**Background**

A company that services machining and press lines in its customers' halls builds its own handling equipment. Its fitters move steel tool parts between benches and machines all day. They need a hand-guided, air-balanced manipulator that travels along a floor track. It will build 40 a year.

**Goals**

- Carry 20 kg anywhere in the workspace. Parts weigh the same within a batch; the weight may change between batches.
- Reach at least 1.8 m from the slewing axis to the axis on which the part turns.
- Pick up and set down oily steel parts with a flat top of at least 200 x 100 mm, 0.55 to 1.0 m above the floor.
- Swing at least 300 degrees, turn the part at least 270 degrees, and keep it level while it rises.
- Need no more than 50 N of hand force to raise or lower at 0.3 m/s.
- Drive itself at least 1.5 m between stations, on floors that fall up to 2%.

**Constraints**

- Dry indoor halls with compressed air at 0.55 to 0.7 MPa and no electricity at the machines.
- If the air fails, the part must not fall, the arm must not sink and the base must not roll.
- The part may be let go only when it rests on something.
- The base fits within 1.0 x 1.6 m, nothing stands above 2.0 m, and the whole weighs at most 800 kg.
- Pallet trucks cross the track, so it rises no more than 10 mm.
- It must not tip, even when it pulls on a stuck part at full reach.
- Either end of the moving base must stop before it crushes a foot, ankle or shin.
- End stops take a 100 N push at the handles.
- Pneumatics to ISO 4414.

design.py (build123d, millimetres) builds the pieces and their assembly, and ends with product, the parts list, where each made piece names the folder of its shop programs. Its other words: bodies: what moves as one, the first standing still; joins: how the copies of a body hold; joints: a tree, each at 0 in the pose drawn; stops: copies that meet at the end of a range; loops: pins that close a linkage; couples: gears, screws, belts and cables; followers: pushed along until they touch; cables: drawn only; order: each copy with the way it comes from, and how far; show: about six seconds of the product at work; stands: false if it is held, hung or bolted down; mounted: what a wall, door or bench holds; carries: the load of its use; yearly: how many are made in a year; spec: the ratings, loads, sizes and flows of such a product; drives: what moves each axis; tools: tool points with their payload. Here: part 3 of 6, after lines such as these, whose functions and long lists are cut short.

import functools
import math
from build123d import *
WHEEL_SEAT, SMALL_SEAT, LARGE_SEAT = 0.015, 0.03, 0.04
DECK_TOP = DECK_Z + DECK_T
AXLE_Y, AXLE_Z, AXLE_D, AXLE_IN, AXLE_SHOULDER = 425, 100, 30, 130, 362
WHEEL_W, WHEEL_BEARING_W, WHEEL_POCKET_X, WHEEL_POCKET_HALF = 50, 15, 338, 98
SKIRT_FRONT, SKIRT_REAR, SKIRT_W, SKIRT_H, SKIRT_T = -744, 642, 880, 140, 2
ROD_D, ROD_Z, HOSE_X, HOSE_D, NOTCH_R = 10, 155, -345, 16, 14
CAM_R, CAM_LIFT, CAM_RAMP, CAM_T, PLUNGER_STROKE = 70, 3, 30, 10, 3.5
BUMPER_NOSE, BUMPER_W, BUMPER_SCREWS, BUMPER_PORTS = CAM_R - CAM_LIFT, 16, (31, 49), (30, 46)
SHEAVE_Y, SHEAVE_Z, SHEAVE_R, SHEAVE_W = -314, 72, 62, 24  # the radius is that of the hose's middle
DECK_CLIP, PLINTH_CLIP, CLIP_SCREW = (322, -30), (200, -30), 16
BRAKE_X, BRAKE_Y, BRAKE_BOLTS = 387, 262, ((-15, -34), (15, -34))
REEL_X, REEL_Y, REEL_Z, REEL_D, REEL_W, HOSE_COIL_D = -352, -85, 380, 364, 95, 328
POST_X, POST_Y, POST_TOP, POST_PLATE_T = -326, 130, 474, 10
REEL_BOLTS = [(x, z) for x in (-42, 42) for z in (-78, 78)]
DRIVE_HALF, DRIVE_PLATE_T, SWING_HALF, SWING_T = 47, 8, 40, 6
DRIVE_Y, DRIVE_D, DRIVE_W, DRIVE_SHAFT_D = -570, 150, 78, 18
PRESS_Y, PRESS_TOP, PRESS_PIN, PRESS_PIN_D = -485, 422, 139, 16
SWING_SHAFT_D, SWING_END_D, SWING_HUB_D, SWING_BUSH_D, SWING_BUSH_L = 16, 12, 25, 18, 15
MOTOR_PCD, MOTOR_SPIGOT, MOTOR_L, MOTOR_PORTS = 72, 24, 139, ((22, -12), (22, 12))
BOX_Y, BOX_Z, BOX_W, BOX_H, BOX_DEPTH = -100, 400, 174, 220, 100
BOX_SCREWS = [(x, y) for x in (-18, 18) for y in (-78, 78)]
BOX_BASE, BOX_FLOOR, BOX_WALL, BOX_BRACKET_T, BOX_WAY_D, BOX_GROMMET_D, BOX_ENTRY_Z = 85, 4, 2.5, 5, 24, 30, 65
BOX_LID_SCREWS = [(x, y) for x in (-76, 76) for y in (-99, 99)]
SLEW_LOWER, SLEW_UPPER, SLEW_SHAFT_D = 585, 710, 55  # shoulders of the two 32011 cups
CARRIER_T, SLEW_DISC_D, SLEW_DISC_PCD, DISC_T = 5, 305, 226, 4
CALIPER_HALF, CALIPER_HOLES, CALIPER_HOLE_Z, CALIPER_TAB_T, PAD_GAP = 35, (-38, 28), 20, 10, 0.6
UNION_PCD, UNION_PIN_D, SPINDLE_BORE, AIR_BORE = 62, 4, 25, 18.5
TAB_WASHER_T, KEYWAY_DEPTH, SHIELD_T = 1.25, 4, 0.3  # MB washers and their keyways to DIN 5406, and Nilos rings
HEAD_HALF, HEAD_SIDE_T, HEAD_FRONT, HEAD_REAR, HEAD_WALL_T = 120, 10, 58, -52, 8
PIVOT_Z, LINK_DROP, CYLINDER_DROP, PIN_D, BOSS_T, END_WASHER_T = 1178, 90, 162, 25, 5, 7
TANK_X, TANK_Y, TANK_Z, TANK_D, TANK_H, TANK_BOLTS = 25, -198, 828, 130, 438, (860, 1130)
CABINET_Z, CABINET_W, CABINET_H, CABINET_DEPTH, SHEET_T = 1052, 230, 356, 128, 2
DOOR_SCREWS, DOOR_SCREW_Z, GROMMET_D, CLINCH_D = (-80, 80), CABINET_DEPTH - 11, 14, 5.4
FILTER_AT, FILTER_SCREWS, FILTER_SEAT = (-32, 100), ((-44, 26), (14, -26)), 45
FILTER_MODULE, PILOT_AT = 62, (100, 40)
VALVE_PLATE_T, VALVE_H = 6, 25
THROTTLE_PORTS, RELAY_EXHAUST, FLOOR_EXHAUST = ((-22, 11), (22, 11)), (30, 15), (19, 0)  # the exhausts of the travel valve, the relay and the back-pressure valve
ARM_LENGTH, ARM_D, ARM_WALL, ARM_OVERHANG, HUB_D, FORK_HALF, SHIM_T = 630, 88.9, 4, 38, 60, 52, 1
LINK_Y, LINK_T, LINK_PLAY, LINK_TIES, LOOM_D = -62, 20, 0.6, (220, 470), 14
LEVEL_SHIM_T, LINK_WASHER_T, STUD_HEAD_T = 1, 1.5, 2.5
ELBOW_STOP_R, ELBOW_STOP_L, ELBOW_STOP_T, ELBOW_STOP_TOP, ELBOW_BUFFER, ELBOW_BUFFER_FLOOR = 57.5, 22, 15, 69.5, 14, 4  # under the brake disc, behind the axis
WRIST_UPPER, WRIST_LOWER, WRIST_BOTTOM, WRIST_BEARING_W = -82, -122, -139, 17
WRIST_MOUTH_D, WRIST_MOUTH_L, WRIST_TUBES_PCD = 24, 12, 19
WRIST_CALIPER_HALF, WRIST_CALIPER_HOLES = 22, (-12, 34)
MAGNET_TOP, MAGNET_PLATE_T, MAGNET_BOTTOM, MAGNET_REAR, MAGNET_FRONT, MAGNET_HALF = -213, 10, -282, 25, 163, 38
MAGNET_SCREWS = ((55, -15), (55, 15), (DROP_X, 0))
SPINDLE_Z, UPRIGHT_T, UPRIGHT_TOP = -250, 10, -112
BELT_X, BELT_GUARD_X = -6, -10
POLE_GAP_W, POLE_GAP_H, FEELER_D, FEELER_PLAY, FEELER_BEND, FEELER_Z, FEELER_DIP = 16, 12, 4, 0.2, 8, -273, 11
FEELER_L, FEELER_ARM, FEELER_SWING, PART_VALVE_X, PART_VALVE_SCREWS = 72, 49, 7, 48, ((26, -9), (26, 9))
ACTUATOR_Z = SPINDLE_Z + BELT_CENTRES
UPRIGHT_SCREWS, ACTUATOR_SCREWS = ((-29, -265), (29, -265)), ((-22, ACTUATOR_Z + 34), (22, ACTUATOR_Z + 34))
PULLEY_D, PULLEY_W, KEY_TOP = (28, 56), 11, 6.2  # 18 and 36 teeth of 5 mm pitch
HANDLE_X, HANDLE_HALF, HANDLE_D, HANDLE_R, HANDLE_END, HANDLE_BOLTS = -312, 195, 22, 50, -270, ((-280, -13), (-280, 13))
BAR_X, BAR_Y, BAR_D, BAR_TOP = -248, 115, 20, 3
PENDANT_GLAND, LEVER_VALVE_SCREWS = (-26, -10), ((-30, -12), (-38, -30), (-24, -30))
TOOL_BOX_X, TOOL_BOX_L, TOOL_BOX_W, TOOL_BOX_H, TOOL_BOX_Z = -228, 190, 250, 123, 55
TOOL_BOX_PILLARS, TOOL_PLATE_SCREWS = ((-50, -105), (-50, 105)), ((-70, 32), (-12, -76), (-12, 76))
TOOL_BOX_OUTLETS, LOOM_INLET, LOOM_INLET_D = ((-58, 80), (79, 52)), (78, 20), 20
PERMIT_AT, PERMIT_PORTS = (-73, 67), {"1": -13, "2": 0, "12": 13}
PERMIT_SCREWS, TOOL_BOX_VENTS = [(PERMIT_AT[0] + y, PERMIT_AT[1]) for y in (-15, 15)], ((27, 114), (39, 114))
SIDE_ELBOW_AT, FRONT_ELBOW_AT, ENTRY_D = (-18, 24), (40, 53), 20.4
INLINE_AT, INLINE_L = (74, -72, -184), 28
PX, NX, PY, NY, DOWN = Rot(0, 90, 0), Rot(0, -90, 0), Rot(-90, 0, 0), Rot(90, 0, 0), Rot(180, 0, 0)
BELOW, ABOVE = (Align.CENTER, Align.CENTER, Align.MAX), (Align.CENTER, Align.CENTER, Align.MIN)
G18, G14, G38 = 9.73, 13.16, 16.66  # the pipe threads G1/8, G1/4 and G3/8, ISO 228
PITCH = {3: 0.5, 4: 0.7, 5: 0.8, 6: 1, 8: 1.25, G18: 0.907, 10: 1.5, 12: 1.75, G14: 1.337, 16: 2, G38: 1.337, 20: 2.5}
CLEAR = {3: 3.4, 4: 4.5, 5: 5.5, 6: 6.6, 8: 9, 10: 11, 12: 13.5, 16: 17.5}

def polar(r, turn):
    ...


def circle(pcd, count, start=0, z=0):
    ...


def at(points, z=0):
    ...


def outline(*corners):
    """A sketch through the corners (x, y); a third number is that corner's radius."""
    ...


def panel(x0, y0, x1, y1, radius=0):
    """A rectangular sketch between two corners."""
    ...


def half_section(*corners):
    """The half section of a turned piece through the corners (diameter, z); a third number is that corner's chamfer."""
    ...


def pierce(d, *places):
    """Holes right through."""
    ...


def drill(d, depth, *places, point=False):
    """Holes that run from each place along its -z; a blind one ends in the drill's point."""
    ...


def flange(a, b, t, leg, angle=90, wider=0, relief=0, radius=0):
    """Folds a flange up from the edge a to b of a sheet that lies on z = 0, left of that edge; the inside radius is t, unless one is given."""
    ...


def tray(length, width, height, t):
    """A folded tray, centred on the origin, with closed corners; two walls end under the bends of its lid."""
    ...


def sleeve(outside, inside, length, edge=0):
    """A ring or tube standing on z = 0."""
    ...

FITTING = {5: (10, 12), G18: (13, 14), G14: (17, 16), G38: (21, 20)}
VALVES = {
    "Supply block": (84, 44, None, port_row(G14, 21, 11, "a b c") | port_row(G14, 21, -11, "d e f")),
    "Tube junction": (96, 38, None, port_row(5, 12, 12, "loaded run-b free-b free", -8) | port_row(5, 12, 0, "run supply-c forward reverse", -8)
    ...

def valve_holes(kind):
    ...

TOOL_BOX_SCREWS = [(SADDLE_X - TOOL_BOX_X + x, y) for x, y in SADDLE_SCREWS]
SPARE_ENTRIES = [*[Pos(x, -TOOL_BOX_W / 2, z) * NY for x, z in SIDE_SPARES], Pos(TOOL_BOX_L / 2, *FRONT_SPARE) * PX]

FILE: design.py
def make_tool_box():
    with BuildPart() as part:
        tray(TOOL_BOX_L, TOOL_BOX_W, TOOL_BOX_H, SHEET_T)
        pierce(CLEAR[6], *TOOL_BOX_SCREWS)
        pierce(CLEAR[5], *TOOL_BOX_PILLARS, *TOOL_PLATE_SCREWS)
        drill(ENTRY_D, SHEET_T, Pos(SIDE_ELBOW_AT[0], -TOOL_BOX_W / 2, SIDE_ELBOW_AT[1]) * NY, Pos(TOOL_BOX_L / 2, *FRONT_ELBOW_AT) * PX, *SPARE_ENTRIES)
        pierce(LOOM_INLET_D, LOOM_INLET)
        pierce(GROMMET_D, *TOOL_BOX_OUTLETS)
        drill(CLEAR[4], SHEET_T, *[Pos(TOOL_BOX_L / 2, *p) * PX for p in (*PERMIT_SCREWS, *TOOL_BOX_VENTS)])
    return part.part


def make_tool_box_lid():
    t = SHEET_T
    front, rear, half = TOOL_BOX_L / 2, -TOOL_BOX_L / 2 - 36, TOOL_BOX_W / 2 - t + 0.3
    with BuildPart() as part:
        extrude(panel(rear, -half, front, half), t)
        flange((rear, -half), (front, -half), t, 78)
        flange((front, half), (rear, half), t, 78)
        flange((rear, half), (rear, -half), t, 78)
        pierce(CLEAR[5], *TOOL_BOX_PILLARS)
    return part.part


# ---------------------------------------------------------------- standard parts

ACROSS_FLATS = {5: 8, 6: 10, 8: 13, 10: 16, 12: 18, 16: 24, 20: 30}
HEX_HEAD = {6: 4, 8: 5.3, 10: 6.4, 12: 7.5, 16: 10}
CAP_HEAD = {3: 5.5, 4: 7, 5: 8.5, 6: 10, 8: 13, 10: 16}
BUTTON_HEAD = {4: 7.6, 5: 9.5, 6: 10.5, 8: 14}
KEY = {3: 2.5, 4: 3, 5: 4, 6: 5, 8: 6, 10: 8}
NUT = {"ISO4032": {6: 5.2, 8: 6.8, 10: 8.4, 12: 10.8, 16: 14.8}, "ISO4035": {10: 5, 12: 6, 20: 10},
       "ISO7040": {8: 6.8, 10: 8.4, 12: 10.8, 16: 14.8}, "DIN1587": {8: 6.4}}
WASHER = {5: (5.3, 10, 1), 8: (8.4, 16, 1.6), 10: (10.5, 20, 2), 12: (13, 24, 2.5), 16: (17, 30, 3)}


def hexagon(flats, height):
    """Adds a hexagon with chamfered corners, standing on z = 0."""
    extrude(outline(*[polar(flats / math.sqrt(3), 60 * k) for k in range(6)]), height)
    for z, way in ((0, 1), (height, -1)):
        revolve(half_section((flats, z), (1.2 * flats, z), (1.2 * flats, z + 0.06 * flats * way)), Axis.Z, mode=Mode.SUBTRACT)


def key_socket(flats, top, depth):
    extrude(Pos(0, 0, top - depth) * outline(*[polar(flats / math.sqrt(3), 60 * k) for k in range(6)]), depth, mode=Mode.SUBTRACT)


@functools.cache
def standard(name):
    """A screw, nut, washer or rod by its name, such as ISO4017 M10x30."""
    norm, size = name.split()
    d, length = [*map(float, size.lstrip("M").split("x")), 0][:2]
    shank = [(0, -length), (d, -length, 0.1 * min(d, 6))]
    with BuildPart() as part:
        if norm == "ISO4017":
            hexagon(ACROSS_FLATS[d], HEX_HEAD[d])
            revolve(half_section(*shank, (d, 0), (0, 0)), Axis.Z)
        elif norm == "ISO4762":
            revolve(half_section(*shank, (d, 0), (CAP_HEAD[d], 0), (CAP_HEAD[d], d, 0.08 * d), (0, d)), Axis.Z)
            key_socket(KEY[d], d, 0.55 * d)
        elif norm == "ISO7380":
            head = BUTTON_HEAD[d]
            revolve(half_section(*shank, (d, 0), (head, 0), (head, 0.08 * d), (0.8 * head, 0.33 * d), (0.42 * head, 0.55 * d), (0, 0.55 * d)), Axis.Z)
            key_socket(0.6 * d, 0.55 * d, 0.33 * d)
        elif norm == "ISO10642":
            revolve(half_section(*shank, (d, -0.62 * d), (2.24 * d, 0), (0, 0)), Axis.Z)
            key_socket(0.6 * d, 0, 0.44 * d)
        elif norm in ("ISO4026", "ROD"):
            revolve(half_section(*shank, (d, 0), (0, 0)), Axis.Z)
            if norm == "ISO4026":
                key_socket(d / 2, 0, min(0.75 * d, length / 2))
        elif norm == "CLINCH":
            revolve(half_section((d, -0.9), (CLINCH_D, -0.9), (CLINCH_D, 0), (7.9, 0), (7.9, 2), (d, 2)), Axis.Z)
        elif norm == "ISO7089":
            add(sleeve(WASHER[d][1], WASHER[d][0], WASHER[d][2]))
        else:
            flats, high = ACROSS_FLATS[d], NUT[norm][d]
            hexagon(flats, high)
            if norm == "ISO7040":
                revolve(half_section((d, high), (0.94 * flats, high), (0.8 * flats, high + 0.3 * d), (d, high + 0.3 * d)), Axis.Z)
            if norm == "DIN1587":
                Cylinder(0.475 * flats, 1.22 * d, align=ABOVE)
                with Locations((0, 0, 1.22 * d)):
                    Sphere(0.475 * flats)
            drill(d, 1.2 * d if norm == "DIN1587" else 3 * d, DOWN)
    return part.part


def taper_cup(d, outside, width, cup):
    with BuildPart() as part:
        revolve(half_section((d + 0.7 * (outside - d), 0), (outside, 0, 0.5), (outside, cup, 0.3), (d + 0.88 * (outside - d), cup)), Axis.Z)
    return part.part


def taper_cone(d, outside, width, cup):
    """The cone with its rollers; its back face is at z = width."""
    small, large = d + 0.7 * (outside - d) - 0.1, d + 0.88 * (outside - d) - 0.1
    with BuildPart() as part:
        revolve(half_section((d, 0, 0.3), (d + 0.3 * (outside - d), 0), (small, 1), (large, cup), (large, cup + 1), (d + 0.5 * (outside - d), width), (d, width, 0.5)), Axis.Z)
    return part.part


def lock_nut(d, outside, height):
    with BuildPart() as part:
        revolve(half_section((d, 0), (outside, 0, 0.5), (outside, height, 2), (d, height)), Axis.Z)
        with PolarLocations(outside / 2, 4):
            Box(5, 6, height, align=ABOVE, mode=Mode.SUBTRACT)
    return part.part


def tab_washer(d, nut, slot):
    """Its inner tab lies in the shaft's keyway, and one tooth is bent up into a slot of the nut."""
    with BuildPart() as part:
        with BuildSketch():
            Circle(nut / 2 - 4)
            with Locations(*[Rot(0, 0, 360 * k / 17) for k in range(1, 17)]):
                add(panel(d / 2, -2.5, nut / 2 + 2, 2.5))
            Circle(d / 2 + 0.1, mode=Mode.SUBTRACT)
            add(panel(d / 2 - 2.5, 0.5 - slot / 2, d / 2 + 2, slot / 2 - 0.5))
            add(panel(d / 2, -2.5, nut / 2 - 1, 2.5))
        extrude(amount=TAB_WASHER_T)
        extrude(panel(nut / 2 - 1 - TAB_WASHER_T, -2.5, nut / 2 - 1, 2.5), 5)
    return part.part

def bearing_shield(d, outside, drop):
    """A sheet ring that is clamped on a cone's back face; its rim runs on the face of the cup."""
    t = SHIELD_T
    with BuildPart() as part:
        revolve(half_section((d + 0.1, 0), (outside - 2 * t, 0), (outside - 2 * t, 0.05 - drop), (outside, 0.05 - drop), (outside, t), (d + 0.1, t)), Axis.Z)
    return part.part


def grease_nipple():
    with BuildPart() as part:  # DIN 71412 A
        hexagon(7, 3)
        revolve(half_section((0, -5), (6, -5, 0.5), (6, 3), (4, 4), (4, 6), (6.5, 7), (6.5, 8), (4, 10), (0, 10)), Axis.Z)
    return part.part


def shoulder_screw():
    top = SHEAVE_W + 1
    with BuildPart() as part:  # ISO 7379
        revolve(half_section((0, -16), (10, -16, 0.6), (10, 0), (11.97, 0), (11.97, top), (18, top), (18, top + 9, 0.8), (0, top + 9)), Axis.Z)
        key_socket(6, top + 9, 5)
    return part.part


def o_ring(bore, cord):
    with BuildPart() as part:
        Torus((bore + cord) / 2, cord / 2)
    return part.part


def rod_end(head, width, ball, length, shank, thread, depth, *nipples):
    """A female rod end: its eye about z, its shank along -x."""
    with BuildPart() as part:
        Cylinder(head / 2, width)
        with Locations(Pos(-length, 0, 0) * PX):
            Cylinder(shank / 2, length - head / 2, align=ABOVE)
        with Locations(Pos(-head / 2, 0, 0) * PX):
            Cone(shank / 2, width / 2 - 0.5, 6, align=ABOVE)
        pierce(ball + 0.1, (0, 0))
        drill(thread, depth, Pos(-length, 0, 0) * NX)
        for nipple in nipples:
            drill(6, 6, nipple)
    return part.part


# ---------------------------------------------------------------- bought units

EYE_NIPPLE = Pos(0, 26, 0) * PY
BRAKE_PORT, QUICK_EXHAUST_L, BLOCKING_PORTS, BLOCKING_REACH = Pos(0, -16, 40) * NY, 28, (22, 40), 28
FILTER_INLET = Pos(FILTER_MODULE - 1, FILTER_MODULE / 2, 0) * PX


def floor_wheel_centre():
    near, far, seat = WHEEL_BEARING_W, WHEEL_W - WHEEL_BEARING_W, 52 - WHEEL_SEAT
    with BuildPart() as part:
        revolve(half_section((seat, 0), (72, 0), (80, 18), (150, 18), (158, 0), (172, 0), (172, WHEEL_W), (158, WHEEL_W), (150, 32), (80, 32), (72, WHEEL_W),
                             (seat, WHEEL_W), (seat, far), (46, far), (46, near), (seat, near)), Axis.Z)
    return part.part


def tyre(outside, inside, width):
    with BuildPart() as part:
        add(sleeve(outside, inside, width))
        fillet(part.edges().filter_by(GeomType.CIRCLE).group_by(Edge.length)[-1], 4)
    return part.part


def friction_wheel_centre():
    boss = SWING_HALF - DRIVE_W / 2 - 0.2
    with BuildPart() as part:  # it slides onto the keyed shaft, and its bosses keep it between the swing arms
        add(sleeve(120, DRIVE_SHAFT_D + 0.02, DRIVE_W))
        with Locations((0, 0, -boss)):
            add(sleeve(32, DRIVE_SHAFT_D + 0.02, DRIVE_W + 2 * boss, 0.5))
        extrude(panel(0, -3.01, DRIVE_SHAFT_D / 2 + 2.8, 3.01), DRIVE_W + boss, both=True, mode=Mode.SUBTRACT)
    return part.part


def hose_sheave():
    with BuildPart() as part:
        add(sleeve(2 * SHEAVE_R + 4, 12.1, SHEAVE_W, 1))
        with BuildSketch(Plane.XZ):
            with Locations((SHEAVE_R + 5, SHEAVE_W / 2)):
                SlotCenterToCenter(10, HOSE_D + 1)
        revolve(axis=Axis.Z, mode=Mode.SUBTRACT)
    return part.part


def hose_sleeve():
    r, grip = NOTCH_R, SKIRT_T / 2 - 0.05
    with BuildPart() as part:  # it clips over the edge of the notch
        with BuildSketch(Plane.XZ):
            add(panel(r - 3, -7, r + 5, 7, 2.5))
            add(panel(r, -grip, r + 6, grip), mode=Mode.SUBTRACT)
        revolve(axis=Axis.Z, revolution_arc=180)
    return part.part


def air_motor():
    with BuildPart() as part:
        revolve(half_section((DRIVE_SHAFT_D + 0.1, -5), (MOTOR_SPIGOT - 0.05, -5, 0.5), (MOTOR_SPIGOT - 0.05, 0), (88, 0), (88, 10), (56, 10), (56, 74), (84, 74), (84, 82), (102, 82, 2), (102, MOTOR_L, 3),
                             (0, MOTOR_L), (0, 40), (26.1, 40), (26.1, 30), (DRIVE_SHAFT_D + 0.1, 30)), Axis.Z)
        drill(CLEAR[6], 10, *circle(MOTOR_PCD, 4, 45, 10))
        drill(G14, 11, *at(MOTOR_PORTS, MOTOR_L))
    return part.part


def air_motor_shaft():
    end = -2 * SWING_HALF - 3 * SWING_T
    with BuildPart() as part:
        revolve(half_section((0, end), (DRIVE_SHAFT_D, end, 1), (DRIVE_SHAFT_D, 30.1), (26, 30.1), (26, 39.9), (0, 39.9)), Axis.Z)
        extrude(Pos(0, 0, -74) * panel(0, -3, DRIVE_SHAFT_D / 2 + 2.5, 3), 56)  # DIN 6885 key, 6 x 6
    return part.part


def press_cylinder():
    with BuildPart() as part:  # ISO 15552, 63 mm bore
        extrude(Plane.YZ * outline((-17, -30), (17, -30), (17, 17, 15), (-17, 17, 15)), 8, both=True)
        for top in (-30, -150):
            extrude(Pos(0, 0, top - 28) * panel(-38, -38, 38, 38, 7), 28)
        with Locations((0, 0, -58)):
            Cylinder(34, 92, align=BELOW)
            with GridLocations(56.5, 56.5, 2, 2):
                Cylinder(7, 92, align=BELOW)
        with Locations((0, 0, -178)):
            Cylinder(20, 24, align=BELOW)
        drill(20.1, 140, Pos(0, 0, -202) * DOWN)
        pierce(PRESS_PIN_D + 0.1, PX)
    return part.part


def press_rod():
    with BuildPart() as part:
        hexagon(27, 9)
        revolve(half_section((0, -20), (22, -20), (30, -14), (30, 0), (20, 0), (20, 150), (0, 150)), Axis.Z)
        extrude(Plane.YZ * outline((-18, -53, 15), (18, -53, 15), (15, -16), (-15, -16)), 10.5, both=True)
        pierce(PRESS_PIN_D + 0.1, Pos(0, 0, -35) * PX)
    return part.part


def wheel_brake():
    wheel = Pos(0, AXLE_Y - BRAKE_Y, AXLE_Z - DECK_TOP)
    with BuildPart() as part:
        extrude(panel(-30, -46, 30, 46, 3), 5)
        for x in (-30, 26):
            extrude(Plane.YZ.offset(x) * outline((-18, 5), (46, 5), (46, 92, 8), (22, 92, 8), (-18, 40)), 4)
        with Locations((0, 4, 5)):
            Cylinder(19, 62, align=ABOVE)
            Cylinder(5, 84, align=ABOVE)
        with Locations(Pos(0, 34, 80) * PX):
            Cylinder(5, 72)
        extrude(Plane.YZ * outline((-6, 84), (30, 68), (70, 66), (96, 112), (80, 118), (50, 96), (-6, 96)), 22, both=True)
        pierce(2 * AXLE_Z + 1, wheel * PX)
        drill(CLEAR[8], 5, *at(BRAKE_BOLTS, 5))
        with Locations(BRAKE_PORT):
            Cylinder(8, 6, align=BELOW)
        drill(G18, 8, BRAKE_PORT)
    return part.part


def quick_exhaust():
    with BuildPart() as part:  # G1/8 stud down, the push-in inlet up, the silencer along y
        hexagon(17, 18)
        revolve(half_section((0, -6), (G18, -6, 0.6), (G18, 18), (12, 18), (12, QUICK_EXHAUST_L, 1), (0, QUICK_EXHAUST_L)), Axis.Z)
        with Locations(Pos(0, 0, 9) * PY):
            Cylinder(6, 22, align=ABOVE)
    return part.part


def plunger_valve(screws=tuple((x, 0) for x in BUMPER_SCREWS)):
    with BuildPart() as part:  # the nose of its plunger is at x = 0
        extrude(panel(17, -14, 56, 14, 2), BUMPER_W)
        drill(8.1, 6 + PLUNGER_STROKE, Pos(17, 0, BUMPER_W / 2) * NX)
        with Locations(*[Pos(x, 14, BUMPER_W / 2) * PY for x in BUMPER_PORTS]):
            Cylinder(5, 14, align=ABOVE)
        pierce(CLEAR[4], *screws)
    return part.part


def roller_plunger():
    with BuildPart() as part:  # the roller is drawn in one with its stem
        with Locations((0, 0, 5)):
            Cylinder(4, 17, align=ABOVE)
            Cylinder(5, 4, rotation=(0, 90, 0))
    return part.part


def reel_frame():
    wall, side = POST_Y - REEL_Y, REEL_W / 2 + 2.5
    guide = outline((30, 12, 10), (-18, 32, 10), (-242, -136, 10), (-242, -164, 10), (-175, -164, 10), (-130, -110), (18, -32, 10))
    with BuildPart() as part:
        with Locations(PX):
            Cylinder(12.5, 2 * side + 20)
        extrude(Plane.YZ.offset(side) * outline((-45, -45, 30), (wall, -60), (wall, 60), (-45, 45, 30)), 4)
        extrude(Plane.XZ.offset(-wall) * (Pos(POST_X - REEL_X, 0) * panel(-56, -92, 56, 92, 8)), 4)
        for x in (-side - 4, side):
            extrude(Plane.YZ.offset(x) * guide, 4)
        with Locations(*[Pos(0, y, -150) * PX for y in (-228, -190)]):
            Cylinder(9, 2 * side)
        drill(CLEAR[10], 4, *[Pos(POST_X - REEL_X + x, wall, z) * PY for x, z in REEL_BOLTS])
    return part.part


def reel_drum():
    half = REEL_W / 2
    side = [(25.2, half + 2), (60, half + 2), (70, half - 10), (226, half - 10), (240, half), (REEL_D, half), (REEL_D, half - 2), (244, half - 2), (244, 0)]
    with BuildPart() as part:
        revolve(half_section(*side, *[(d, -z) for d, z in side[-2::-1]]), Axis.Z)
    return part.part


def hose_coil():
    with BuildPart() as part:
        with BuildSketch(Plane.XZ):
            with Locations((143, 0)):
                Rectangle(42, 84)
            with Locations(*[(HOSE_COIL_D / 2, z) for z in (-34, -17, 0, 17, 34)]):
                Circle(8)
        revolve(axis=Axis.Z)
    return part.part


def enclosure_half(depth, floor, hole):
    with BuildPart() as part:
        extrude(panel(-BOX_W / 2, -BOX_H / 2, BOX_W / 2, BOX_H / 2, 9), depth)
        with BuildSketch(Plane.XY.offset(floor)):
            RectangleRounded(BOX_W - 2 * BOX_WALL, BOX_H - 2 * BOX_WALL, 9 - BOX_WALL)
            with Locations(*BOX_LID_SCREWS):
                Rectangle(20, 20, mode=Mode.SUBTRACT)
        extrude(amount=depth, mode=Mode.SUBTRACT)
        drill(hole, 18, *at(BOX_LID_SCREWS, depth))
    return part.part


BOX_ENTRIES = [Pos(-BOX_W / 2, 0, BOX_ENTRY_Z) * NX, Pos(45, BOX_H / 2, BOX_ENTRY_Z) * PY, *[Pos(x, -BOX_H / 2, BOX_ENTRY_Z) * NY for x in (-45, 45)]]


def column_box():
    with BuildPart() as part:  # it is sold blank, and is drilled at assembly; drawn as drilled
        add(enclosure_half(BOX_BASE, BOX_FLOOR, 4))
        pierce(CLEAR[5], *BOX_SCREWS)
        pierce(BOX_WAY_D, (0, 0))
        drill(BOX_GROMMET_D, BOX_WALL, *BOX_ENTRIES)
    return part.part


def column_box_lid():
    with BuildPart() as part:
        add(enclosure_half(BOX_DEPTH - BOX_BASE, BOX_WALL, CLEAR[4]))
        drill(9, 6, *[p * DOWN for p in at(BOX_LID_SCREWS)])
    return part.part


def air_valve(kind, exhaust, *tapped):
    length, width, setting, ports = VALVES[kind]
    with BuildPart() as part:
        Box(length, width, VALVE_H, align=ABOVE)
        for x, y, size in ports.values():
            with Locations((x, y, VALVE_H)):
                Cylinder(FITTING[size][0] / 2, FITTING[size][1], align=ABOVE)
        if setting:
            d, top = setting
            waist = (VALVE_H + top) / 2
            revolve(half_section((0, VALVE_H), (d, VALVE_H), (d, waist, 2), (0.5 * d, waist), (0.5 * d, waist + 4), (0.75 * d, waist + 4), (0.75 * d, top, 1), (0, top)), Axis.Z)
        pierce(CLEAR[4], *[(x, 0) for x in valve_holes(kind)])
        for place in tapped:
            drill(exhaust, 11, place)
    return part.part


def filter_unit():
    half = FILTER_MODULE / 2
    with BuildPart() as part:  # x to the front, y outward, z up
        for x in (-half, half):
            extrude(Pos(x, 0, -37) * panel(1 - half, 0, half - 1, 58, 4), 74)
        Box(FILTER_MODULE, 50, 66, align=(Align.CENTER, Align.MIN, Align.CENTER))
        with Locations((-half, half, -37)):
            Cylinder(26, 92, align=BELOW)
        with Locations((-half, half, -129)):
            Cone(7, 20, 14, align=BELOW)
        with Locations((half, half, -37)):
            Cylinder(11, 54, align=BELOW)
        with Locations((-half, half, -143)):
            Cylinder(3, 24, align=BELOW)  # drain
        drill(G14, 11, FILTER_INLET)
        drill(5, 4, *[FILTER_INLET * p for p in at(circle(58, 4, 45))])
        with Locations(Pos(-half - 8, 58, 8) * PY):
            Box(30, 30, 6, align=ABOVE)
        drill(CLEAR[4], 60, *[Pos(-x, 60, z) * PY for x, z in FILTER_SCREWS])
        drill(8, 59 - FILTER_SEAT, *[Pos(-x, 59, z) * PY for x, z in FILTER_SCREWS])
    return part.part


def knob(d, height):
    with BuildPart() as part:
        revolve(half_section((0, 0), (d - 8, 0), (d - 8, 8), (d, 8), (d - 3, height, 2), (0, height)), Axis.Z)
    return part.part


SAFETY_SEAT = Pos(-TANK_D / 2 - 8, 0, TANK_H - 110) * NX
DRAIN_SEAT = Pos(0, 0, -12) * DOWN


def screw_in_valve(height, size=G14, flats=17):
    with BuildPart() as part:
        hexagon(flats, 8)
        revolve(half_section((0, -9), (size, -9, 0.6), (size, 8), (flats - 3, 8), (flats - 3, height, 1), (0, height)), Axis.Z)
    return part.part


def grommet(hole, wall):
    """A grommet for a wall that stands on z = 0."""
    with BuildPart() as part:
        revolve(half_section((hole - 3, -1.5, 0.5), (hole + 5, -1.5, 1), (hole + 5, 0), (hole, 0), (hole, wall), (hole + 5, wall), (hole + 5, wall + 1.5, 1), (hole - 3, wall + 1.5, 0.5)), Axis.Z)
    return part.part


def tube_plug(width, height, radius, wall):
    """A plug for a tube that stands on z = 0; a round one has the radius of half its width."""
    with BuildPart() as part:
        for inset, amount in ((0, -2), (wall - 0.04, 10)):
            with BuildSketch():
                if 2 * radius == width:
                    Circle(radius - inset)
                else:
                    RectangleRounded(width - 2 * inset, height - 2 * inset, radius - inset)
            extrude(amount=amount)
    return part.part


def reservoir():
    r = TANK_D / 2
    with BuildPart() as part:
        Cylinder(r, TANK_H, align=ABOVE)
        fillet(part.edges().filter_by(GeomType.CIRCLE), 48)
        with Locations((0, 0, -12)):
            Cylinder(10, TANK_H + 26, align=ABOVE)
        with Locations((0, 0, 52), (0, 0, TANK_H - 52)):
            Cylinder(r + 1, 4)  # weld seams
        feet = [Pos(0, -HEAD_HALF - TANK_Y, z - TANK_Z) * PY for z in TANK_BOLTS]
        with Locations(*feet):
            Cylinder(12, 26, align=BELOW)
        drill(8, 14, *feet)
        with Locations(SAFETY_SEAT):
            Cylinder(11, 16, align=BELOW)
        drill(G14, 11, SAFETY_SEAT, DRAIN_SEAT)
    return part.part


def caliper_jaw(half, back):
    """Adds a caliper's jaw with its pads; the origin is at the disc's rim, and x points outward."""
    extrude(Pos(0, 0, -12) * panel(-22, -half, back, half, 3), 41)
    extrude(Pos(0, 0, -5) * panel(-30, -half, 3, half), 10, mode=Mode.SUBTRACT)
    for z in (-5, DISC_T / 2 + PAD_GAP):
        extrude(Pos(0, 0, z) * panel(-20, 6 - half, -3, half - 6), 5 - PAD_GAP - DISC_T / 2)


def caliper_seats(half, holes):
    return [Pos(x, s * half, CALIPER_HOLE_Z) * way for x in holes for s, way in ((-1, NY), (1, PY))]


ARM_CALIPER_SEATS, WRIST_CALIPER_SEATS = caliper_seats(CALIPER_HALF, CALIPER_HOLES), caliper_seats(WRIST_CALIPER_HALF, WRIST_CALIPER_HOLES)


def caliper():
    with BuildPart() as part:
        caliper_jaw(CALIPER_HALF, 38)
        extrude(Pos(0, 0, 9) * panel(-47, -CALIPER_HALF, 24, CALIPER_HALF, 3), 29)  # holds the 63 mm piston, over the middle of the pads
        drill(6, 11, *ARM_CALIPER_SEATS)
    return part.part


def wrist_caliper():
    with BuildPart() as part:
        caliper_jaw(WRIST_CALIPER_HALF, 44)
        with Locations((0, 0, 29)):
            Cylinder(20, 9, align=ABOVE)
        drill(6, 18, *WRIST_CALIPER_SEATS)
    return part.part


# The unions' push-in fittings, on the stator and on the rotor: place, diameter and length
WRIST_WAYS = [(0, 0, 0), *circle(WRIST_TUBES_PCD, 7)]
SLEW_FITTINGS = ([(Pos(*polar(24 + d / 2 - 1, turn), 20), d, 36) for turn, d in ((180, 17), (0, 17), (285, 10), (255, 10))],
                 [(Pos(x, y, 0) * DOWN, d, 16) for x, y, d in ((0, -7.2, 14), (0, 7.2, 14), (-10, 0, 9), (10, 0, 9))])
WRIST_FITTINGS = ([(Pos(-20, 8.5 * y, 18 + 7.4 * z) * NX, 8, 16) for z, row in ((-1, (-1, 0, 1)), (0, (-0.5, 0.5)), (1, (-1, 0, 1))) for y in row],
                  [(Pos(*p) * DOWN, 8, 10) for p in WRIST_WAYS])


def union_stator(sunk, height, fittings):
    with BuildPart() as part:
        revolve(half_section((30.1, -sunk), *([(50, -sunk), (50, 0)] if sunk else []), (74, 0), (74, 6), (50, 6), (50, height, 0.5), (0, height),
                             (0, height - 3), (34.1, height - 3), (34.1, height - 8), (30.1, height - 8)), Axis.Z)
        for place, d, length in fittings:
            with Locations(place):
                Cylinder(d / 2, length, align=ABOVE)
        drill(CLEAR[5], 6, *circle(UNION_PCD, 4, 45, 6))
    return part.part


def union_rotor(height, face, pin, reach, fittings):
    """It runs in its stator, and goes in with its tubes plugged in; its drive pin stands in a slot in the shaft's end."""
    head = min(50, 12 - 2 * pin[0])
    with BuildPart() as part:
        revolve(half_section((0, -face), (head, -face, 0.5), (head, 6.9 - face), (30, 6.9 - face), (30, height - 7.9), (34, height - 7.9), (34, height - 3.1), (0, height - 3.1)), Axis.Z)
        for place, d, length in fittings:
            with Locations(Pos(0, 0, -face) * place):
                Cylinder(d / 2, length, align=ABOVE)
        with Locations((*pin, -face)):
            Cylinder(UNION_PIN_D / 2, reach, align=BELOW)
        chamfer(part.edges().sort_by(Axis.Z)[0], 0.6)
    return part.part


def blocking_valve():
    with BuildPart() as part:  # G3/8 stud down; the inlet and the pilot swivel, and point along x
        hexagon(22, 10)
        revolve(half_section((0, -11), (G38, -11, 0.6), (G38, 10), (25, 10), (25, 33, 1), (16, 33), (16, 47, 2), (0, 47)), Axis.Z)
        for z, d in zip(BLOCKING_PORTS, (20, 10)):
            with Locations(Pos(0, 0, z) * PX):
                Cylinder(d / 2, BLOCKING_REACH, align=ABOVE)
    return part.part


def service_unit(d, height):
    with BuildPart() as part:  # G1/8 stud down, under a knob or a dial
        hexagon(14, 8)
        revolve(half_section((0, -9), (G18, -9, 0.6), (G18, 12), (d, 12, 1), (d, height, 1), (0, height)), Axis.Z)
    return part.part


def inline_throttle():
    with BuildPart() as part:  # the tube is drawn right through it
        revolve(half_section((4, 0), (12, 0), (12, 3), (20, 3, 2), (20, INLINE_L - 3, 2), (12, INLINE_L - 3), (12, INLINE_L), (4, INLINE_L)), Axis.Z)
    return part.part


def elbow_buffer():
    with BuildPart() as part:
        Box(ELBOW_STOP_L, ELBOW_BUFFER, ELBOW_BUFFER, align=ABOVE)
        pierce(CLEAR[4], (0, 0))
        drill(7.5, ELBOW_BUFFER - ELBOW_BUFFER_FLOOR, (0, 0, ELBOW_BUFFER))
    return part.part


def elbow_fitting(silencer=0):
    with BuildPart() as part:  # G1/4 stud down, outlet along x
        revolve(half_section((0, -9), (G14, -9, 0.6), (G14, 0), (17, 0), (17, 6), (14, 6), (14, 24, 3), (0, 24)), Axis.Z)
        with Locations(Pos(0, 0, 16) * PX):
            Cylinder(7, 22, align=ABOVE)
        if silencer:
            with Locations(Pos(22, 0, 16) * PX):
                Cylinder(5, 14, align=ABOVE)
            with Locations(Pos(36, 0, 16) * PX):
                Cylinder(10, silencer, align=ABOVE)
    return part.part


def conduit_elbow():
    with BuildPart() as part:  # M20 x 1.5 stud down, outlet along x
        revolve(half_section((0, -14), (20, -14, 1), (20, 0), (28, 0), (28, 4), (22, 4), (22, 6), (0, 6)), Axis.Z)
        with BuildSketch(Plane.XY.offset(6)):
            Circle(11)
        revolve(axis=Axis((20, 0, 6), (0, 1, 0)), revolution_arc=90)
        with Locations(Pos(20, 0, 26) * PX):
            Cylinder(13, 26, align=ABOVE)
    return part.part


def edge_bush(hole, bore):
    """A bush for a hole whose mouth is at z = 0."""
    with BuildPart() as part:
        revolve(half_section((bore, -7), (hole + 0.08, -7, 0.3), (hole + 0.08, 0), (hole + 5, 0), (hole + 5, 2, 0.5), (bore, 2, 1)), Axis.Z)
    return part.part


def entry_plug():
    d, wall = ENTRY_D - 0.1, ENTRY_D - 2
    with BuildPart() as part:  # its barb snaps in behind the sheet
        revolve(half_section((0, -1.5), (d + 3, -1.5, 0.5), (d + 3, 0), (d, 0), (d, SHEET_T + 0.1), (d + 1, SHEET_T + 0.1), (d - 0.6, 8), (wall, 8), (wall, 0), (0, 0)), Axis.Z)
    return part.part


def cable_tie():
    with BuildPart() as part:  # round the link and the tubes beside it
        extrude(panel(-LINK_T - LOOM_D - 2, -11, 1, 11, 1), 2.5, both=True)
        extrude(panel(-LINK_T - LOOM_D - 1, -10, 0, 10), 2.5, both=True, mode=Mode.SUBTRACT)
    return part.part


def post_cap():
    with BuildPart() as part:
        revolve(half_section((56, -10), (60.08, -10, 1), (60.08, 0), (68, 0), (68, 3, 1.5), (0, 3), (0, 0), (56, 0)), Axis.Z)
    return part.part


def hand_grip():
    with BuildPart() as part:
        revolve(half_section((0, -3), (HANDLE_D + 5, -3, 2), (HANDLE_D + 5, -HANDLE_END - HANDLE_R), (HANDLE_D - 0.7, -HANDLE_END - HANDLE_R), (HANDLE_D - 0.7, 0), (0, 0)), Axis.Z)
    return part.part


def bar_unit(depth, near, far, height):
    """A control's black body, with two eyes that slide onto a control bar; its top is z = 0."""
    with BuildPart() as part:
        extrude(Pos(0, 0, -height) * panel(-12 - depth, near, -12, far, 4), height)
        for z in (-11, 4 - height):
            extrude(Pos(0, 0, z) * outline((-13, near + 4), (17, -17, 12), (17, 17, 12), (-13, far - 4)), 9)
        pierce(BAR_D + 0.2, (0, 0))
        drill(5, 8, Pos(17, 0, -6.5) * PX)
    return part.part


def pendant_body():
    with BuildPart() as part:
        add(bar_unit(26, -26, 26, 110))
        with Locations(PENDANT_GLAND):
            Cylinder(11, 28, align=ABOVE)
        extrude(Pos(0, 0, -118) * panel(-36, -22, -14, 22, 4), 8)  # the cap over its exhausts
    return part.part


def travel_control():
    with BuildPart() as part:
        add(bar_unit(38, -34, 42, 68))
        with Locations(Pos(-50, 20, -34) * NX):
            Box(44, 22, 6, align=ABOVE)  # rocker
        with Locations(Pos(-50, -14, -34) * NX):
            Cylinder(12, 6, align=ABOVE)  # enabling button
    return part.part


def pendant_cover():
    with BuildPart() as part:
        extrude(Pos(0, 0, -110) * panel(-76, -26, -38, 26, 4), 110)
        with Locations(*[Pos(-76, 0, z) * NX for z in (-58, -90)]):
            Cylinder(12, 6, align=ABOVE)  # grip and release buttons
    return part.part


def stop_button():
    with BuildPart() as part:
        revolve(half_section((0, 0), (20, 0), (20, 8), (30, 8), (30, 16, 3), (0, 16)), Axis.Z)
    return part.part


def bar_clip():
    with BuildPart() as part:  # one eye on the control bar, one round the pendant's conduit
        with BuildSketch():
            with Locations((0, 0), PENDANT_GLAND):
                Circle(12)
            add(outline((2, -7), (-2, 7), (PENDANT_GLAND[0] - 2, PENDANT_GLAND[1] + 7), (PENDANT_GLAND[0] + 2, PENDANT_GLAND[1] - 7)))
            add(panel(5, -12, 12, 12), mode=Mode.SUBTRACT)
        extrude(amount=16)
        pierce(BAR_D - 0.04, (0, 0))
        pierce(16.4, PENDANT_GLAND)
    return part.part


def lever_valve():
    with BuildPart() as part:
        add(bar_unit(30, -24, 24, 54))
        with Locations(Pos(-42, -22, -24) * PX):
            Cylinder(24, 30, align=ABOVE)
        with Locations(Pos(-28, -62, -24) * PY):
            Cylinder(3, 20, align=ABOVE)
        with Locations((-28, -62, -28)):
            Cylinder(5, 28)
        drill(4, 10, *[Pos(-12, y, z) * PX for y, z in LEVER_VALVE_SCREWS])
    return part.part


def conduit_clip(d):
    with BuildPart() as part:
        extrude(Pos(0, 0, -10) * outline((-13, 0), (-13, -25, 4), (11, -25, 4), (11, -9), (23, -9), (23, 0)), 20)
        pierce(d + 0.4, (-1, -13))
        pierce(CLEAR[3], Pos(CLIP_SCREW, 0, 0) * PY)
    return part.part


PERMIT_SEATS = [Pos(0, y - PERMIT_AT[0]) * DOWN for y, z in PERMIT_SCREWS]


def permit_valve():
    with BuildPart() as part:
        Box(26, 44, 22, align=ABOVE)
        with Locations(*[Pos(13, y, 11) * PX for y in PERMIT_PORTS.values()]):
            Cylinder(5, 12, align=ABOVE)
        drill(4, 10, *PERMIT_SEATS)
    return part.part


def hex_pillar():
    with BuildPart() as part:
        hexagon(10, TOOL_BOX_H - SHEET_T)
        drill(5, 12, Pos(0, 0, TOOL_BOX_H - SHEET_T), DOWN)
    return part.part


def magnet_section(bottom):
    half = MAGNET_HALF
    return outline((-half, bottom), (half, bottom), (half, MAGNET_TOP - 18), (half - 18, MAGNET_TOP), (18 - half, MAGNET_TOP), (-half, MAGNET_TOP - 18))


def magnet_seats():
    return ([(8, 14, Pos(x, y, MAGNET_TOP)) for x, y in MAGNET_SCREWS] + [(5, 12, Pos(MAGNET_REAR, y, z) * NX) for y, z in UPRIGHT_SCREWS]
            + [(5, 12, Pos(MAGNET_FRONT, y, z) * PX) for y, z in MAGNET_CAP_SCREWS] + [(4, 9, PART_VALVE * p) for p in at(PART_VALVE_SCREWS)])


MAGNET_CAP_SCREWS = ((-26, MAGNET_BOTTOM + 11), (26, MAGNET_BOTTOM + 11), (0, MAGNET_TOP - 10))
PART_VALVE = Plane((PART_VALVE_X, MAGNET_HALF, FEELER_Z + FEELER_D / 2), (0, 0, 1), (0, 1, 0)).location


def lifting_magnet():
    with BuildPart() as part:
        with BuildSketch(Plane.YZ.offset(MAGNET_REAR)):
            add(magnet_section(MAGNET_BOTTOM))
            add(panel(-POLE_GAP_W / 2, MAGNET_BOTTOM, POLE_GAP_W / 2, MAGNET_BOTTOM + POLE_GAP_H), mode=Mode.SUBTRACT)  # the gap between its poles
        extrude(amount=MAGNET_FRONT - MAGNET_REAR)
        drill(10.1, 40, Pos(MAGNET_REAR, 0, SPINDLE_Z) * NX)
        for d, depth, seat in magnet_seats():
            drill(d, depth, seat)
    return part.part


def magnet_cap():
    with BuildPart() as part:
        extrude(magnet_section(MAGNET_BOTTOM + 2), 12)
        chamfer(part.edges().group_by(Axis.Z)[-1], 2)
        pierce(CLEAR[5], *MAGNET_CAP_SCREWS)
        drill(10, 4, *at(MAGNET_CAP_SCREWS, 12))
    return part.part


def vane_actuator():
    sector = [(0, -26, 14), (50, 22, 10), (30, 52, 25), (-30, 52, 25), (-50, 22, 10)]
    with BuildPart() as part:
        extrude(outline(*[(0.86 * x, 0.9 * y, r) for x, y, r in sector]), 44)
        fillet(part.edges().group_by(Axis.Z)[-1], 6)
        extrude(Pos(0, 0, 17) * outline(*sector), 10)
        with Locations(*[(s * x, y, 22) for s in (-1, 1) for x, y in ((11, 48), (34, 36), (22, -2))]):
            Cylinder(5.5, 20)  # the bosses and the screws that join its halves
            Cylinder(3.2, 27)
        for s in (-1, 1):
            with Locations(Pos(s * 30, 18, 22) * Rot(0, 0, 45 * s - 90) * PX):
                Cylinder(6, 14, align=ABOVE)  # the screws that set its stroke
                Cylinder(3, 24, align=ABOVE)
        drill(10.1, 40, DOWN)
        drill(5, 12, *[Pos(y, z - ACTUATOR_Z) * DOWN for y, z in ACTUATOR_SCREWS])
    return part.part


def pulley_key():
    with BuildPart() as part:  # DIN 6885 A, 3 x 3 x 10, where it lies in its shaft
        with BuildSketch(Plane.XZ.offset(-KEY_TOP)):
            with Locations((0, PULLEY_W / 2 + 0.5)):
                SlotOverall(10, 3, rotation=90)
        extrude(amount=3)
    return part.part


def belt_shaft():
    with BuildPart() as part:
        add(sleeve(10, 0, MAGNET_REAR + 39.9 - BELT_X, 0.3))
        add(pulley_key(), mode=Mode.SUBTRACT)
    return part.part


def pulley(d, flanged=False):
    with BuildPart() as part:
        add(sleeve(d, 10.02, PULLEY_W))
        if flanged:
            with Locations((0, 0, 0), (0, 0, PULLEY_W - 0.8)):
                add(sleeve(d + 5, 10.02, 0.8))
        extrude(panel(-1.51, 0, 1.51, KEY_TOP + 0.2), PULLEY_W, mode=Mode.SUBTRACT)
        drill(4, d / 2 - KEY_TOP, pulley_screw(d / 2))
    return part.part


def pulley_screw(r):
    return Pos(0, r, PULLEY_W / 2) * PY


def belt_loop():
    small, large = (d / 2 for d in PULLEY_D)
    lean = math.degrees(math.asin((large - small) / (ACTUATOR_Z - SPINDLE_Z)))
    with BuildPart() as part:
        with BuildSketch():
            for grow, mode in ((2.5, Mode.ADD), (0, Mode.SUBTRACT)):
                (x0, y0), (x1, y1) = polar(small + grow, -lean), polar(large + grow, -lean)
                add(outline((x0, SPINDLE_Z + y0), (x1, ACTUATOR_Z + y1), (-x1, ACTUATOR_Z + y1), (-x0, SPINDLE_Z + y0)), mode=mode)
                for r, z in ((small, SPINDLE_Z), (large, ACTUATOR_Z)):
                    with Locations((0, z)):
                        Circle(r + grow, mode=mode)
        extrude(amount=PULLEY_W - 2)
    return part.part


# ---------------------------------------------------------------- parts list

S235, S355, DC01, INOX = "mild steel S235", "structural steel S355", "steel DC01", "stainless steel 304"
C45, CRMO, ALU, SHAFT = "steel C45", "alloy steel 42CrMo4", "aluminium 6061-T6", "hardened shaft steel"
ORANGE, GREY, PALE, ZINC, BLACK = "#f2500a paint", "#343c42 paint", "#d3d5d6 paint", "zinc steel", "#1c1c1e plastic"

MADE = {name: (material, finish) for material, finish, names in (
    (S235, ZINC, "Rail, Axle block, Wheel spacer, Wrist spacer, Skirt bracket, Drive foot, Drive plate, Swing arm, Swing hub, Press spacer, Pin washer, Eye washer, Eye spacer, Neck cap, "
                 "Disc carrier, Slew stop block, Wrist stop block, Ring lug, Tapped ring lug, Caliper bracket, Guide block, Guide plate, Guide tube, Lift cam, Spindle cam"),
    (S235, GREY, "Deck, Keel plate, Side member, Ballast plate, Reel post, Reel post foot, Reel plate, Box bracket"),
    (S355, GREY, "Column foot, Column tube, Column gusset, Column flange"),
    (S355, ZINC, "Slew stop ring, Rear cap, Front cap, Cylinder ear, Cylinder hub, Wrist stop ring, Stop lever"),
    (S355, "steel", "Root spacer, Fork spacer"),
    (S355, ORANGE, "Slew neck, Neck flange, Slew spindle, Slew striker, Slew caliper tab, Head base, Head side, Head far side, Head front, Head rear, Pivot boss, Pin boss, "
                   "Outer stop lug, Inner stop lug, Arm tube, Root hub, Fork hub, Arm lug, Stop stub, Levelling link, Fork side, Fork rib, Fork front, Fork plug, Elbow back, "
                   "Jack lug, Elbow rib, Elbow housing, Elbow caliper tab, Elbow stop, Elbow dog, Elbow post, Disc flange, Post finger, Forearm tube, Forearm end, Wrist gusset, Wrist plate, Bar arm"),
    (S235, ORANGE, "Floor stop, Stop guard, Tool socket, Tool platform, Tool cheek, Tool beam, Drop post, Post flange, Stub flange, Magnet stub, Magnet plate, Trim weight, Handle, Handle cheek, "
                   "Pivot sleeve, Handle sleeve, Control bar, Box saddle, Saddle sleeve, Saddle clamp"),
    (DC01, ORANGE, "Tool box, Tool box lid"),
    (DC01, PALE, "Cabinet, Cabinet door"),
    (INOX, "stainless steel", "Skirt, Skirt rod, Skirt cam, Skirt hinge, Slew brake disc, Elbow brake disc, Wrist brake disc, Wrist guard, Belt guard, Part feeler, Feeler guide"),
    (C45, "steel", "Rail wheel"),
    (C45, ZINC, "Swing shaft, Tie bar, Press pin, Trunnion, Stop post"),
    (CRMO, "steel", "Axle, Root pin, Cylinder pin, Link pin, Link stud, Fork pin, Eye pin, Wrist shaft"),
    (SHAFT, "chrome", "Piston rod"),
    (ALU, "aluminium", "Rear head, Cylinder barrel, Cylinder nose, Piston, Wrist housing, Wrist collar, Actuator plate, Column valve plate, Cabinet valve plate, Tool valve plate"),
    ("PA12", "#38383b plastic", "Elbow cover"),
) for name in names.split(", ")}

# Screws in tapped holes, the piston nut and the rod ends go in with medium thread lock, which is no join here
STANDARD = {name: size for size, names in {
    "ISO4017 M6x16": "Motor bolt", "ISO4017 M6x20": "Caliper bolt", "ISO4017 M6x30": "Elbow caliper bolt",
    "ISO4017 M8x10": "Fork side screw", "ISO4017 M8x20": "Bracket bolt, Brake bolt, Disc bolt, Reservoir bolt", "ISO4017 M8x40": "Guide bolt",
    "ISO4017 M8x45": "Wrist bolt", "ISO4017 M8x80": "Handle bolt", "ISO4017 M10x16": "Reel bolt", "ISO4017 M10x20": "Jack screw", "ISO4017 M10x25": "Post bolt, Drive plate bolt",
    "ISO4017 M10x35": "Axle set bolt", "ISO4017 M10x45": "Flange bolt", "ISO4017 M10x60": "Drive foot bolt", "ISO4017 M10x90": "Block bolt",
    "ISO4017 M12x25": "Fork bolt", "ISO4017 M12x35": "Stop rod bolt", "ISO4017 M12x90": "Trim pivot bolt", "ISO4017 M16x100": "Plinth bolt", "ISO4017 M16x130": "Press bolt",
    "ISO4762 M3x12": "Clip screw", "ISO4762 M4x10": "Buffer screw", "ISO4762 M4x20": "Bumper valve screw, Lift valve screw, Column lid screw",
    "ISO4762 M4x25": "Spindle valve screw, Part valve screw", "ISO4762 M4x30": "Valve screw", "ISO4762 M4x50": "Filter screw",
    "ISO4762 M5x8": "Tool plate screw", "ISO4762 M5x12": "Union screw, Neck cap screw, Carrier screw", "ISO4762 M5x16": "Magnet cap screw, Column box screw", "ISO4762 M5x20": "Actuator screw", "ISO4762 M5x35": "Hinge screw",
    "ISO4762 M6x12": "Caliper bracket screw", "ISO4762 M6x16": "Cabinet screw", "ISO4762 M6x25": "Wrist jack screw", "ISO4762 M6x100": "Saddle screw",
    "ISO4762 M8x16": "Post flange screw", "ISO4762 M8x20": "Socket screw, Magnet screw", "ISO4762 M8x25": "Ring screw", "ISO4762 M8x110": "Weight screw",
    "ISO7380 M4x8": "Door screw, Belt guard screw, Permit valve screw, Lever valve screw", "ISO7380 M5x8": "Guard screw", "ISO7380 M5x12": "Cover screw, Wrist disc screw, Pillar screw",
    "ISO7380 M6x10": "Elbow disc screw", "ISO7380 M8x16": "Side screw", "ISO10642 M8x20": "Eye screw", "ISO10642 M10x20": "Pin screw", "ISO10642 M10x35": "Keel screw",
    "ISO4026 M4x6": "Pulley set screw", "ISO4026 M4x12": "Spindle cam screw", "ISO4026 M5x8": "Control set screw", "ISO4026 M5x12": "Lift cam screw",
    "ISO4026 M8x16": "Lever set screw", "ISO4026 M8x20": "Collar set screw", "ISO4026 M10x55": "Trim screw",
    "ISO4032 M6": "Saddle nut", "ISO4032 M8": "Tie nut, Handle nut", "ISO4032 M10": "Axle lock nut, Trim nut", "ISO4032 M16": "Piston nut",
    "ISO4035 M10": "Jack nut", "ISO4035 M12": "Stop nut", "ISO4035 M20x1.5": "Conduit nut", "DIN1587 M8": "Tie cap nut", "CLINCH M4": "Cabinet nut",
    "ISO7089 M5": "Actuator washer", "ISO7089 M8": "Weight washer", "ISO7089 M10": "Reel washer", "ISO7089 M12": "Stop rod washer, Fork washer", "ISO7089 M16": "Plinth washer",
    "ISO7040 M8": "Disc nut, Wrist nut", "ISO7040 M10": "Flange nut", "ISO7040 M12": "Trim pivot nut", "ISO7040 M16": "Press nut",
    "ROD M8x310": "Tie rod", "ROD M12x290": "Stop rod",
}.items() for name in names.split(", ")}


def thread(d, depth, place=Pos(), pitch=None, male=False):
    """A thread that runs from a place along its -z."""
    return {"male": male, "d": d, "pitch": pitch or PITCH[d], "from": list(place.position), "to": list((place * Pos(0, 0, -depth)).position)}


def unit(shape, name, finish, grams=None, material=None, threads=None, **more):
    words = {"bought": name, "finish": finish, "grams": grams, "material": material, "threads": threads, **more}
    return shape, {key: value for key, value in words.items() if value}


def taper_bearing(piece, number, grams, *sizes):
    name = f"taper roller bearing {number} X, {sizes[0]} x {sizes[1]} x {sizes[2]}"
    return {f"{piece} cup": unit(lambda: taper_cup(*sizes), name, "steel", 0.35 * grams), f"{piece} cone": unit(lambda: taper_cone(*sizes), name, "steel", 0.65 * grams)}


def valve(kind, name, grams, *tapped, exhaust=G14, finish="aluminium"):
    return {kind: unit(lambda: air_valve(kind, exhaust, *tapped), name, finish, grams, threads=[thread(exhaust, 11, place) for place in tapped])}


def rotary_union(piece, sunk, height, face, pin, reach, fittings):
    name = f"{len(fittings[0])}-way rotary air union with drive pin and push-in fittings, 1 MPa, {height + sunk} long"
    return {f"{piece} stator": unit(lambda: union_stator(sunk, height, fittings[0]), name, "aluminium", 280),
            f"{piece} rotor": unit(lambda: union_rotor(height, face, pin, reach, fittings[1]), name, "steel", 220)}


MOTOR = "reversible vane air motor 0.4 kW at 0.6 MPa with planetary gearbox, 64 rpm, 48 N m"
PRESS = "air cylinder ISO 15552, 63 bore x 25 stroke, with rear eye and rod eye"
REEL = "spring hose reel with swivel, roller guide and 10 m of 16 mm hose"
FILTER = "air service unit G1/4: lockable shut-off valve and 40 um filter regulator"
MAGNET = "switched permanent lifting magnet, 1200 N"
ACTUATOR = "quarter-turn vane air actuator, 10 N m at 0.6 MPa"
ENCLOSURE = "enclosure 220 x 174 x 100 with lid"
BUMPER = "3/2 roller plunger air valve M5, normally open, 1.5 mm to switch"
CAM_VALVE = "3/2 roller plunger air valve M5, normally closed, 1.5 mm to switch"
PART_SENSOR = "3/2 plunger air valve M5, normally closed, 1.5 mm to switch"
PENDANT = "pendant with two 3/2 push-button air valves and a latching 3/2 stop valve"
BAR_THREAD = [thread(5, 7, Pos(17, 0, -6.5) * PX)]
STUD_G18, STUD_G14 = [thread(G18, 9, male=True)], [thread(G14, 9, male=True)]

BOUGHT = {
    "Wheel bearing inner": unit(lambda: sleeve(33.6, 25, WHEEL_BEARING_W, 0.6), "BEARING 6205", "steel"),
    "Wheel bearing outer": unit(lambda: sleeve(52, 34.2, WHEEL_BEARING_W, 0.6), "BEARING 6205", "steel"),
    "Floor wheel": unit(floor_wheel_centre, "polyurethane wheel 200 x 50 on an iron centre, 800 kg", GREY, 3400, "cast iron"),
    "Floor tyre": unit(lambda: tyre(2 * AXLE_Z, 172, WHEEL_W), "polyurethane wheel 200 x 50 on an iron centre, 800 kg", "#c9a552 plastic", 480, "TPU"),
    "Friction wheel": unit(friction_wheel_centre, "polyurethane drive wheel 150 x 78, keyed bore 18", "aluminium", 1700, "aluminium A356"),
    "Friction tyre": unit(lambda: tyre(DRIVE_D, 120, DRIVE_W), "polyurethane drive wheel 150 x 78, keyed bore 18", "#b9835a plastic", 600, "TPU"),
    "Air motor": unit(air_motor, MOTOR, "white paint", 3500, threads=[thread(G14, 11, p) for p in at(MOTOR_PORTS, MOTOR_L)]),
    "Air motor shaft": unit(air_motor_shaft, MOTOR, "steel", 300),
    "Motor bush": unit(lambda: sleeve(MOTOR_SPIGOT, DRIVE_SHAFT_D + 0.05, 12), "sintered bronze bush 18 x 24 x 12", "bronze", 16, "sintered bronze"),
    "Swing bush": unit(lambda: sleeve(SWING_BUSH_D, SWING_SHAFT_D + 0.06, SWING_BUSH_L), "PTFE-lined wrapped bush 16 x 18 x 15", "bronze", 6),
    "Press cylinder": unit(press_cylinder, PRESS, "aluminium", 1500),
    "Press cylinder rod": unit(press_rod, PRESS, "steel", 600),
    "Wheel brake": unit(wheel_brake, "spring-applied shoe brake for 200 mm wheels, 45 N m, released by air at 0.3 MPa", ZINC, 1100, threads=[thread(G18, 8, BRAKE_PORT)]),
    "Quick exhaust": unit(quick_exhaust, "quick exhaust valve G1/8 with seal ring, silencer and push-in inlet", "aluminium", 40, threads=[thread(G18, 6, male=True)]),
    "Bumper valve": unit(plunger_valve, BUMPER, "#55585c plastic", 52),
    "Bumper plunger": unit(roller_plunger, BUMPER, "steel", 8),
    "Cam valve": unit(plunger_valve, CAM_VALVE, "#55585c plastic", 52),
    "Cam plunger": unit(roller_plunger, CAM_VALVE, "steel", 8),
    "Part valve": unit(lambda: plunger_valve(PART_VALVE_SCREWS), PART_SENSOR, "#55585c plastic", 52),
    "Part plunger": unit(lambda: sleeve(8, 0, 22, 1), PART_SENSOR, "steel", 8),
    "Hose sheave": unit(hose_sheave, "polyamide sheave 128 x 24 for 16 mm hose, plain bore 12", BLACK, 290, "PA6"),
    "Sheave screw": unit(shoulder_screw, "shoulder screw ISO 7379, 12 x 25, M10", "steel", 48, threads=[thread(10, 16, male=True)]),
    "Hose sleeve": unit(hose_sleeve, "clip-on edge protector for 2 mm sheet, 45 long", "black rubber", 5, "rubber EPDM"),
    "Reel frame": unit(reel_frame, REEL, "black paint", 3200),
    "Reel drum": unit(reel_drum, REEL, "#2a2b2d paint", 5000),
    "Reel hose": unit(hose_coil, REEL, "#1560c8 plastic", 1200),
    "Column box": unit(column_box, ENCLOSURE, "#d3d5d6 plastic", 380, "ABS", [thread(4, 18, p) for p in at(BOX_LID_SCREWS, BOX_BASE)]),
    "Column box lid": unit(column_box_lid, "lid of the " + ENCLOSURE, "#d3d5d6 plastic", 170, "ABS"),
    **valve("Supply block", "air manifold block G1/4 with push-in ports and plugs", 200),
    **valve("Tube junction", "junction block for an eight-core air tube", 130),
    **valve("Travel valve", "5/3 air-piloted valve G1/4, centre exhausted, 900 l/min", 340, *at(THROTTLE_PORTS, VALVE_H)),
    "Travel throttle": unit(lambda: screw_in_valve(26), "exhaust throttle G1/4 with silencer and lock nut", "brass", 25, threads=STUD_G14),
    **valve("Shuttle valve", "shuttle (OR) air valve M5", 50),
    **valve("Press regulator", "manifold air regulator G1/4, locked at 0.5 MPa", 180),
    **valve("Drive valve", "5/2 air-piloted valve G1/8 with spring return", 190),
    **taper_bearing("Slew bearing", 32011, 550, SLEW_SHAFT_D, 90, 23, 17.5),
    **taper_bearing("Arm bearing", 32005, 115, PIN_D, 47, 15, 11.5),
    "Bearing shim": unit(lambda: sleeve(35, PIN_D + 0.1, SHIM_T), "shim ring DIN 988, 25 x 35 x 1, picked at assembly for no play", "steel", 4),
    "Arm shield": unit(lambda: bearing_shield(PIN_D, 46, 3.5), "Nilos ring 32005 XAV", ZINC, 4),
    "Elbow shield": unit(lambda: bearing_shield(45, 73, 4.5), "Nilos ring 32009 XAV", ZINC, 8),
    "Grease nipple": unit(grease_nipple, "grease nipple DIN 71412 A, M6", ZINC, 3, threads=[thread(6, 5, male=True)]),
    "Link washer": unit(lambda: sleeve(35, PIN_D + 0.1, LINK_WASHER_T), "shim ring DIN 988, 25 x 35 x 1.5", "steel", 6),
    "Level shim": unit(lambda: sleeve(30, 12.5, LEVEL_SHIM_T), "laminated shim 12.5 x 30 x 1, peeled at assembly until the elbow stands plumb", "steel", 5),
    **taper_bearing("Elbow bearing", 32009, 340, 45, 75, 20, 15.5),
    "Wrist bearing inner": unit(lambda: sleeve(50, 35, WRIST_BEARING_W, 0.5), "angular contact bearing 7207 B-2RS, 35 x 72 x 17", "steel", 110),
    "Wrist bearing outer": unit(lambda: sleeve(72, 50.4, WRIST_BEARING_W, 0.5), "angular contact bearing 7207 B-2RS, 35 x 72 x 17", "steel", 170),
    "Slew seal": unit(lambda: sleeve(90, 70, 10, 0.5), "lip seal 70 x 90 x 10", "black rubber", 35, "rubber NBR"),
    "Elbow seal": unit(lambda: sleeve(75, 55, 8, 0.5), "lip seal 55 x 75 x 8", "black rubber", 22, "rubber NBR"),
    "Slew lock nut": unit(lambda: lock_nut(55, 75, 11), "bearing nut KM11, M55 x 2", "steel", 160, threads=[thread(55, 11, Pos(0, 0, 11), 2)]),
    "Elbow lock nut": unit(lambda: lock_nut(45, 65, 10), "bearing nut KM9, M45 x 1.5", "steel", 120, threads=[thread(45, 10, Pos(0, 0, 10), 1.5)]),
    "Wrist lock nut": unit(lambda: lock_nut(35, 52, 8), "bearing nut KM7, M35 x 1.5", "steel", 55, threads=[thread(35, 8, Pos(0, 0, 8), 1.5)]),
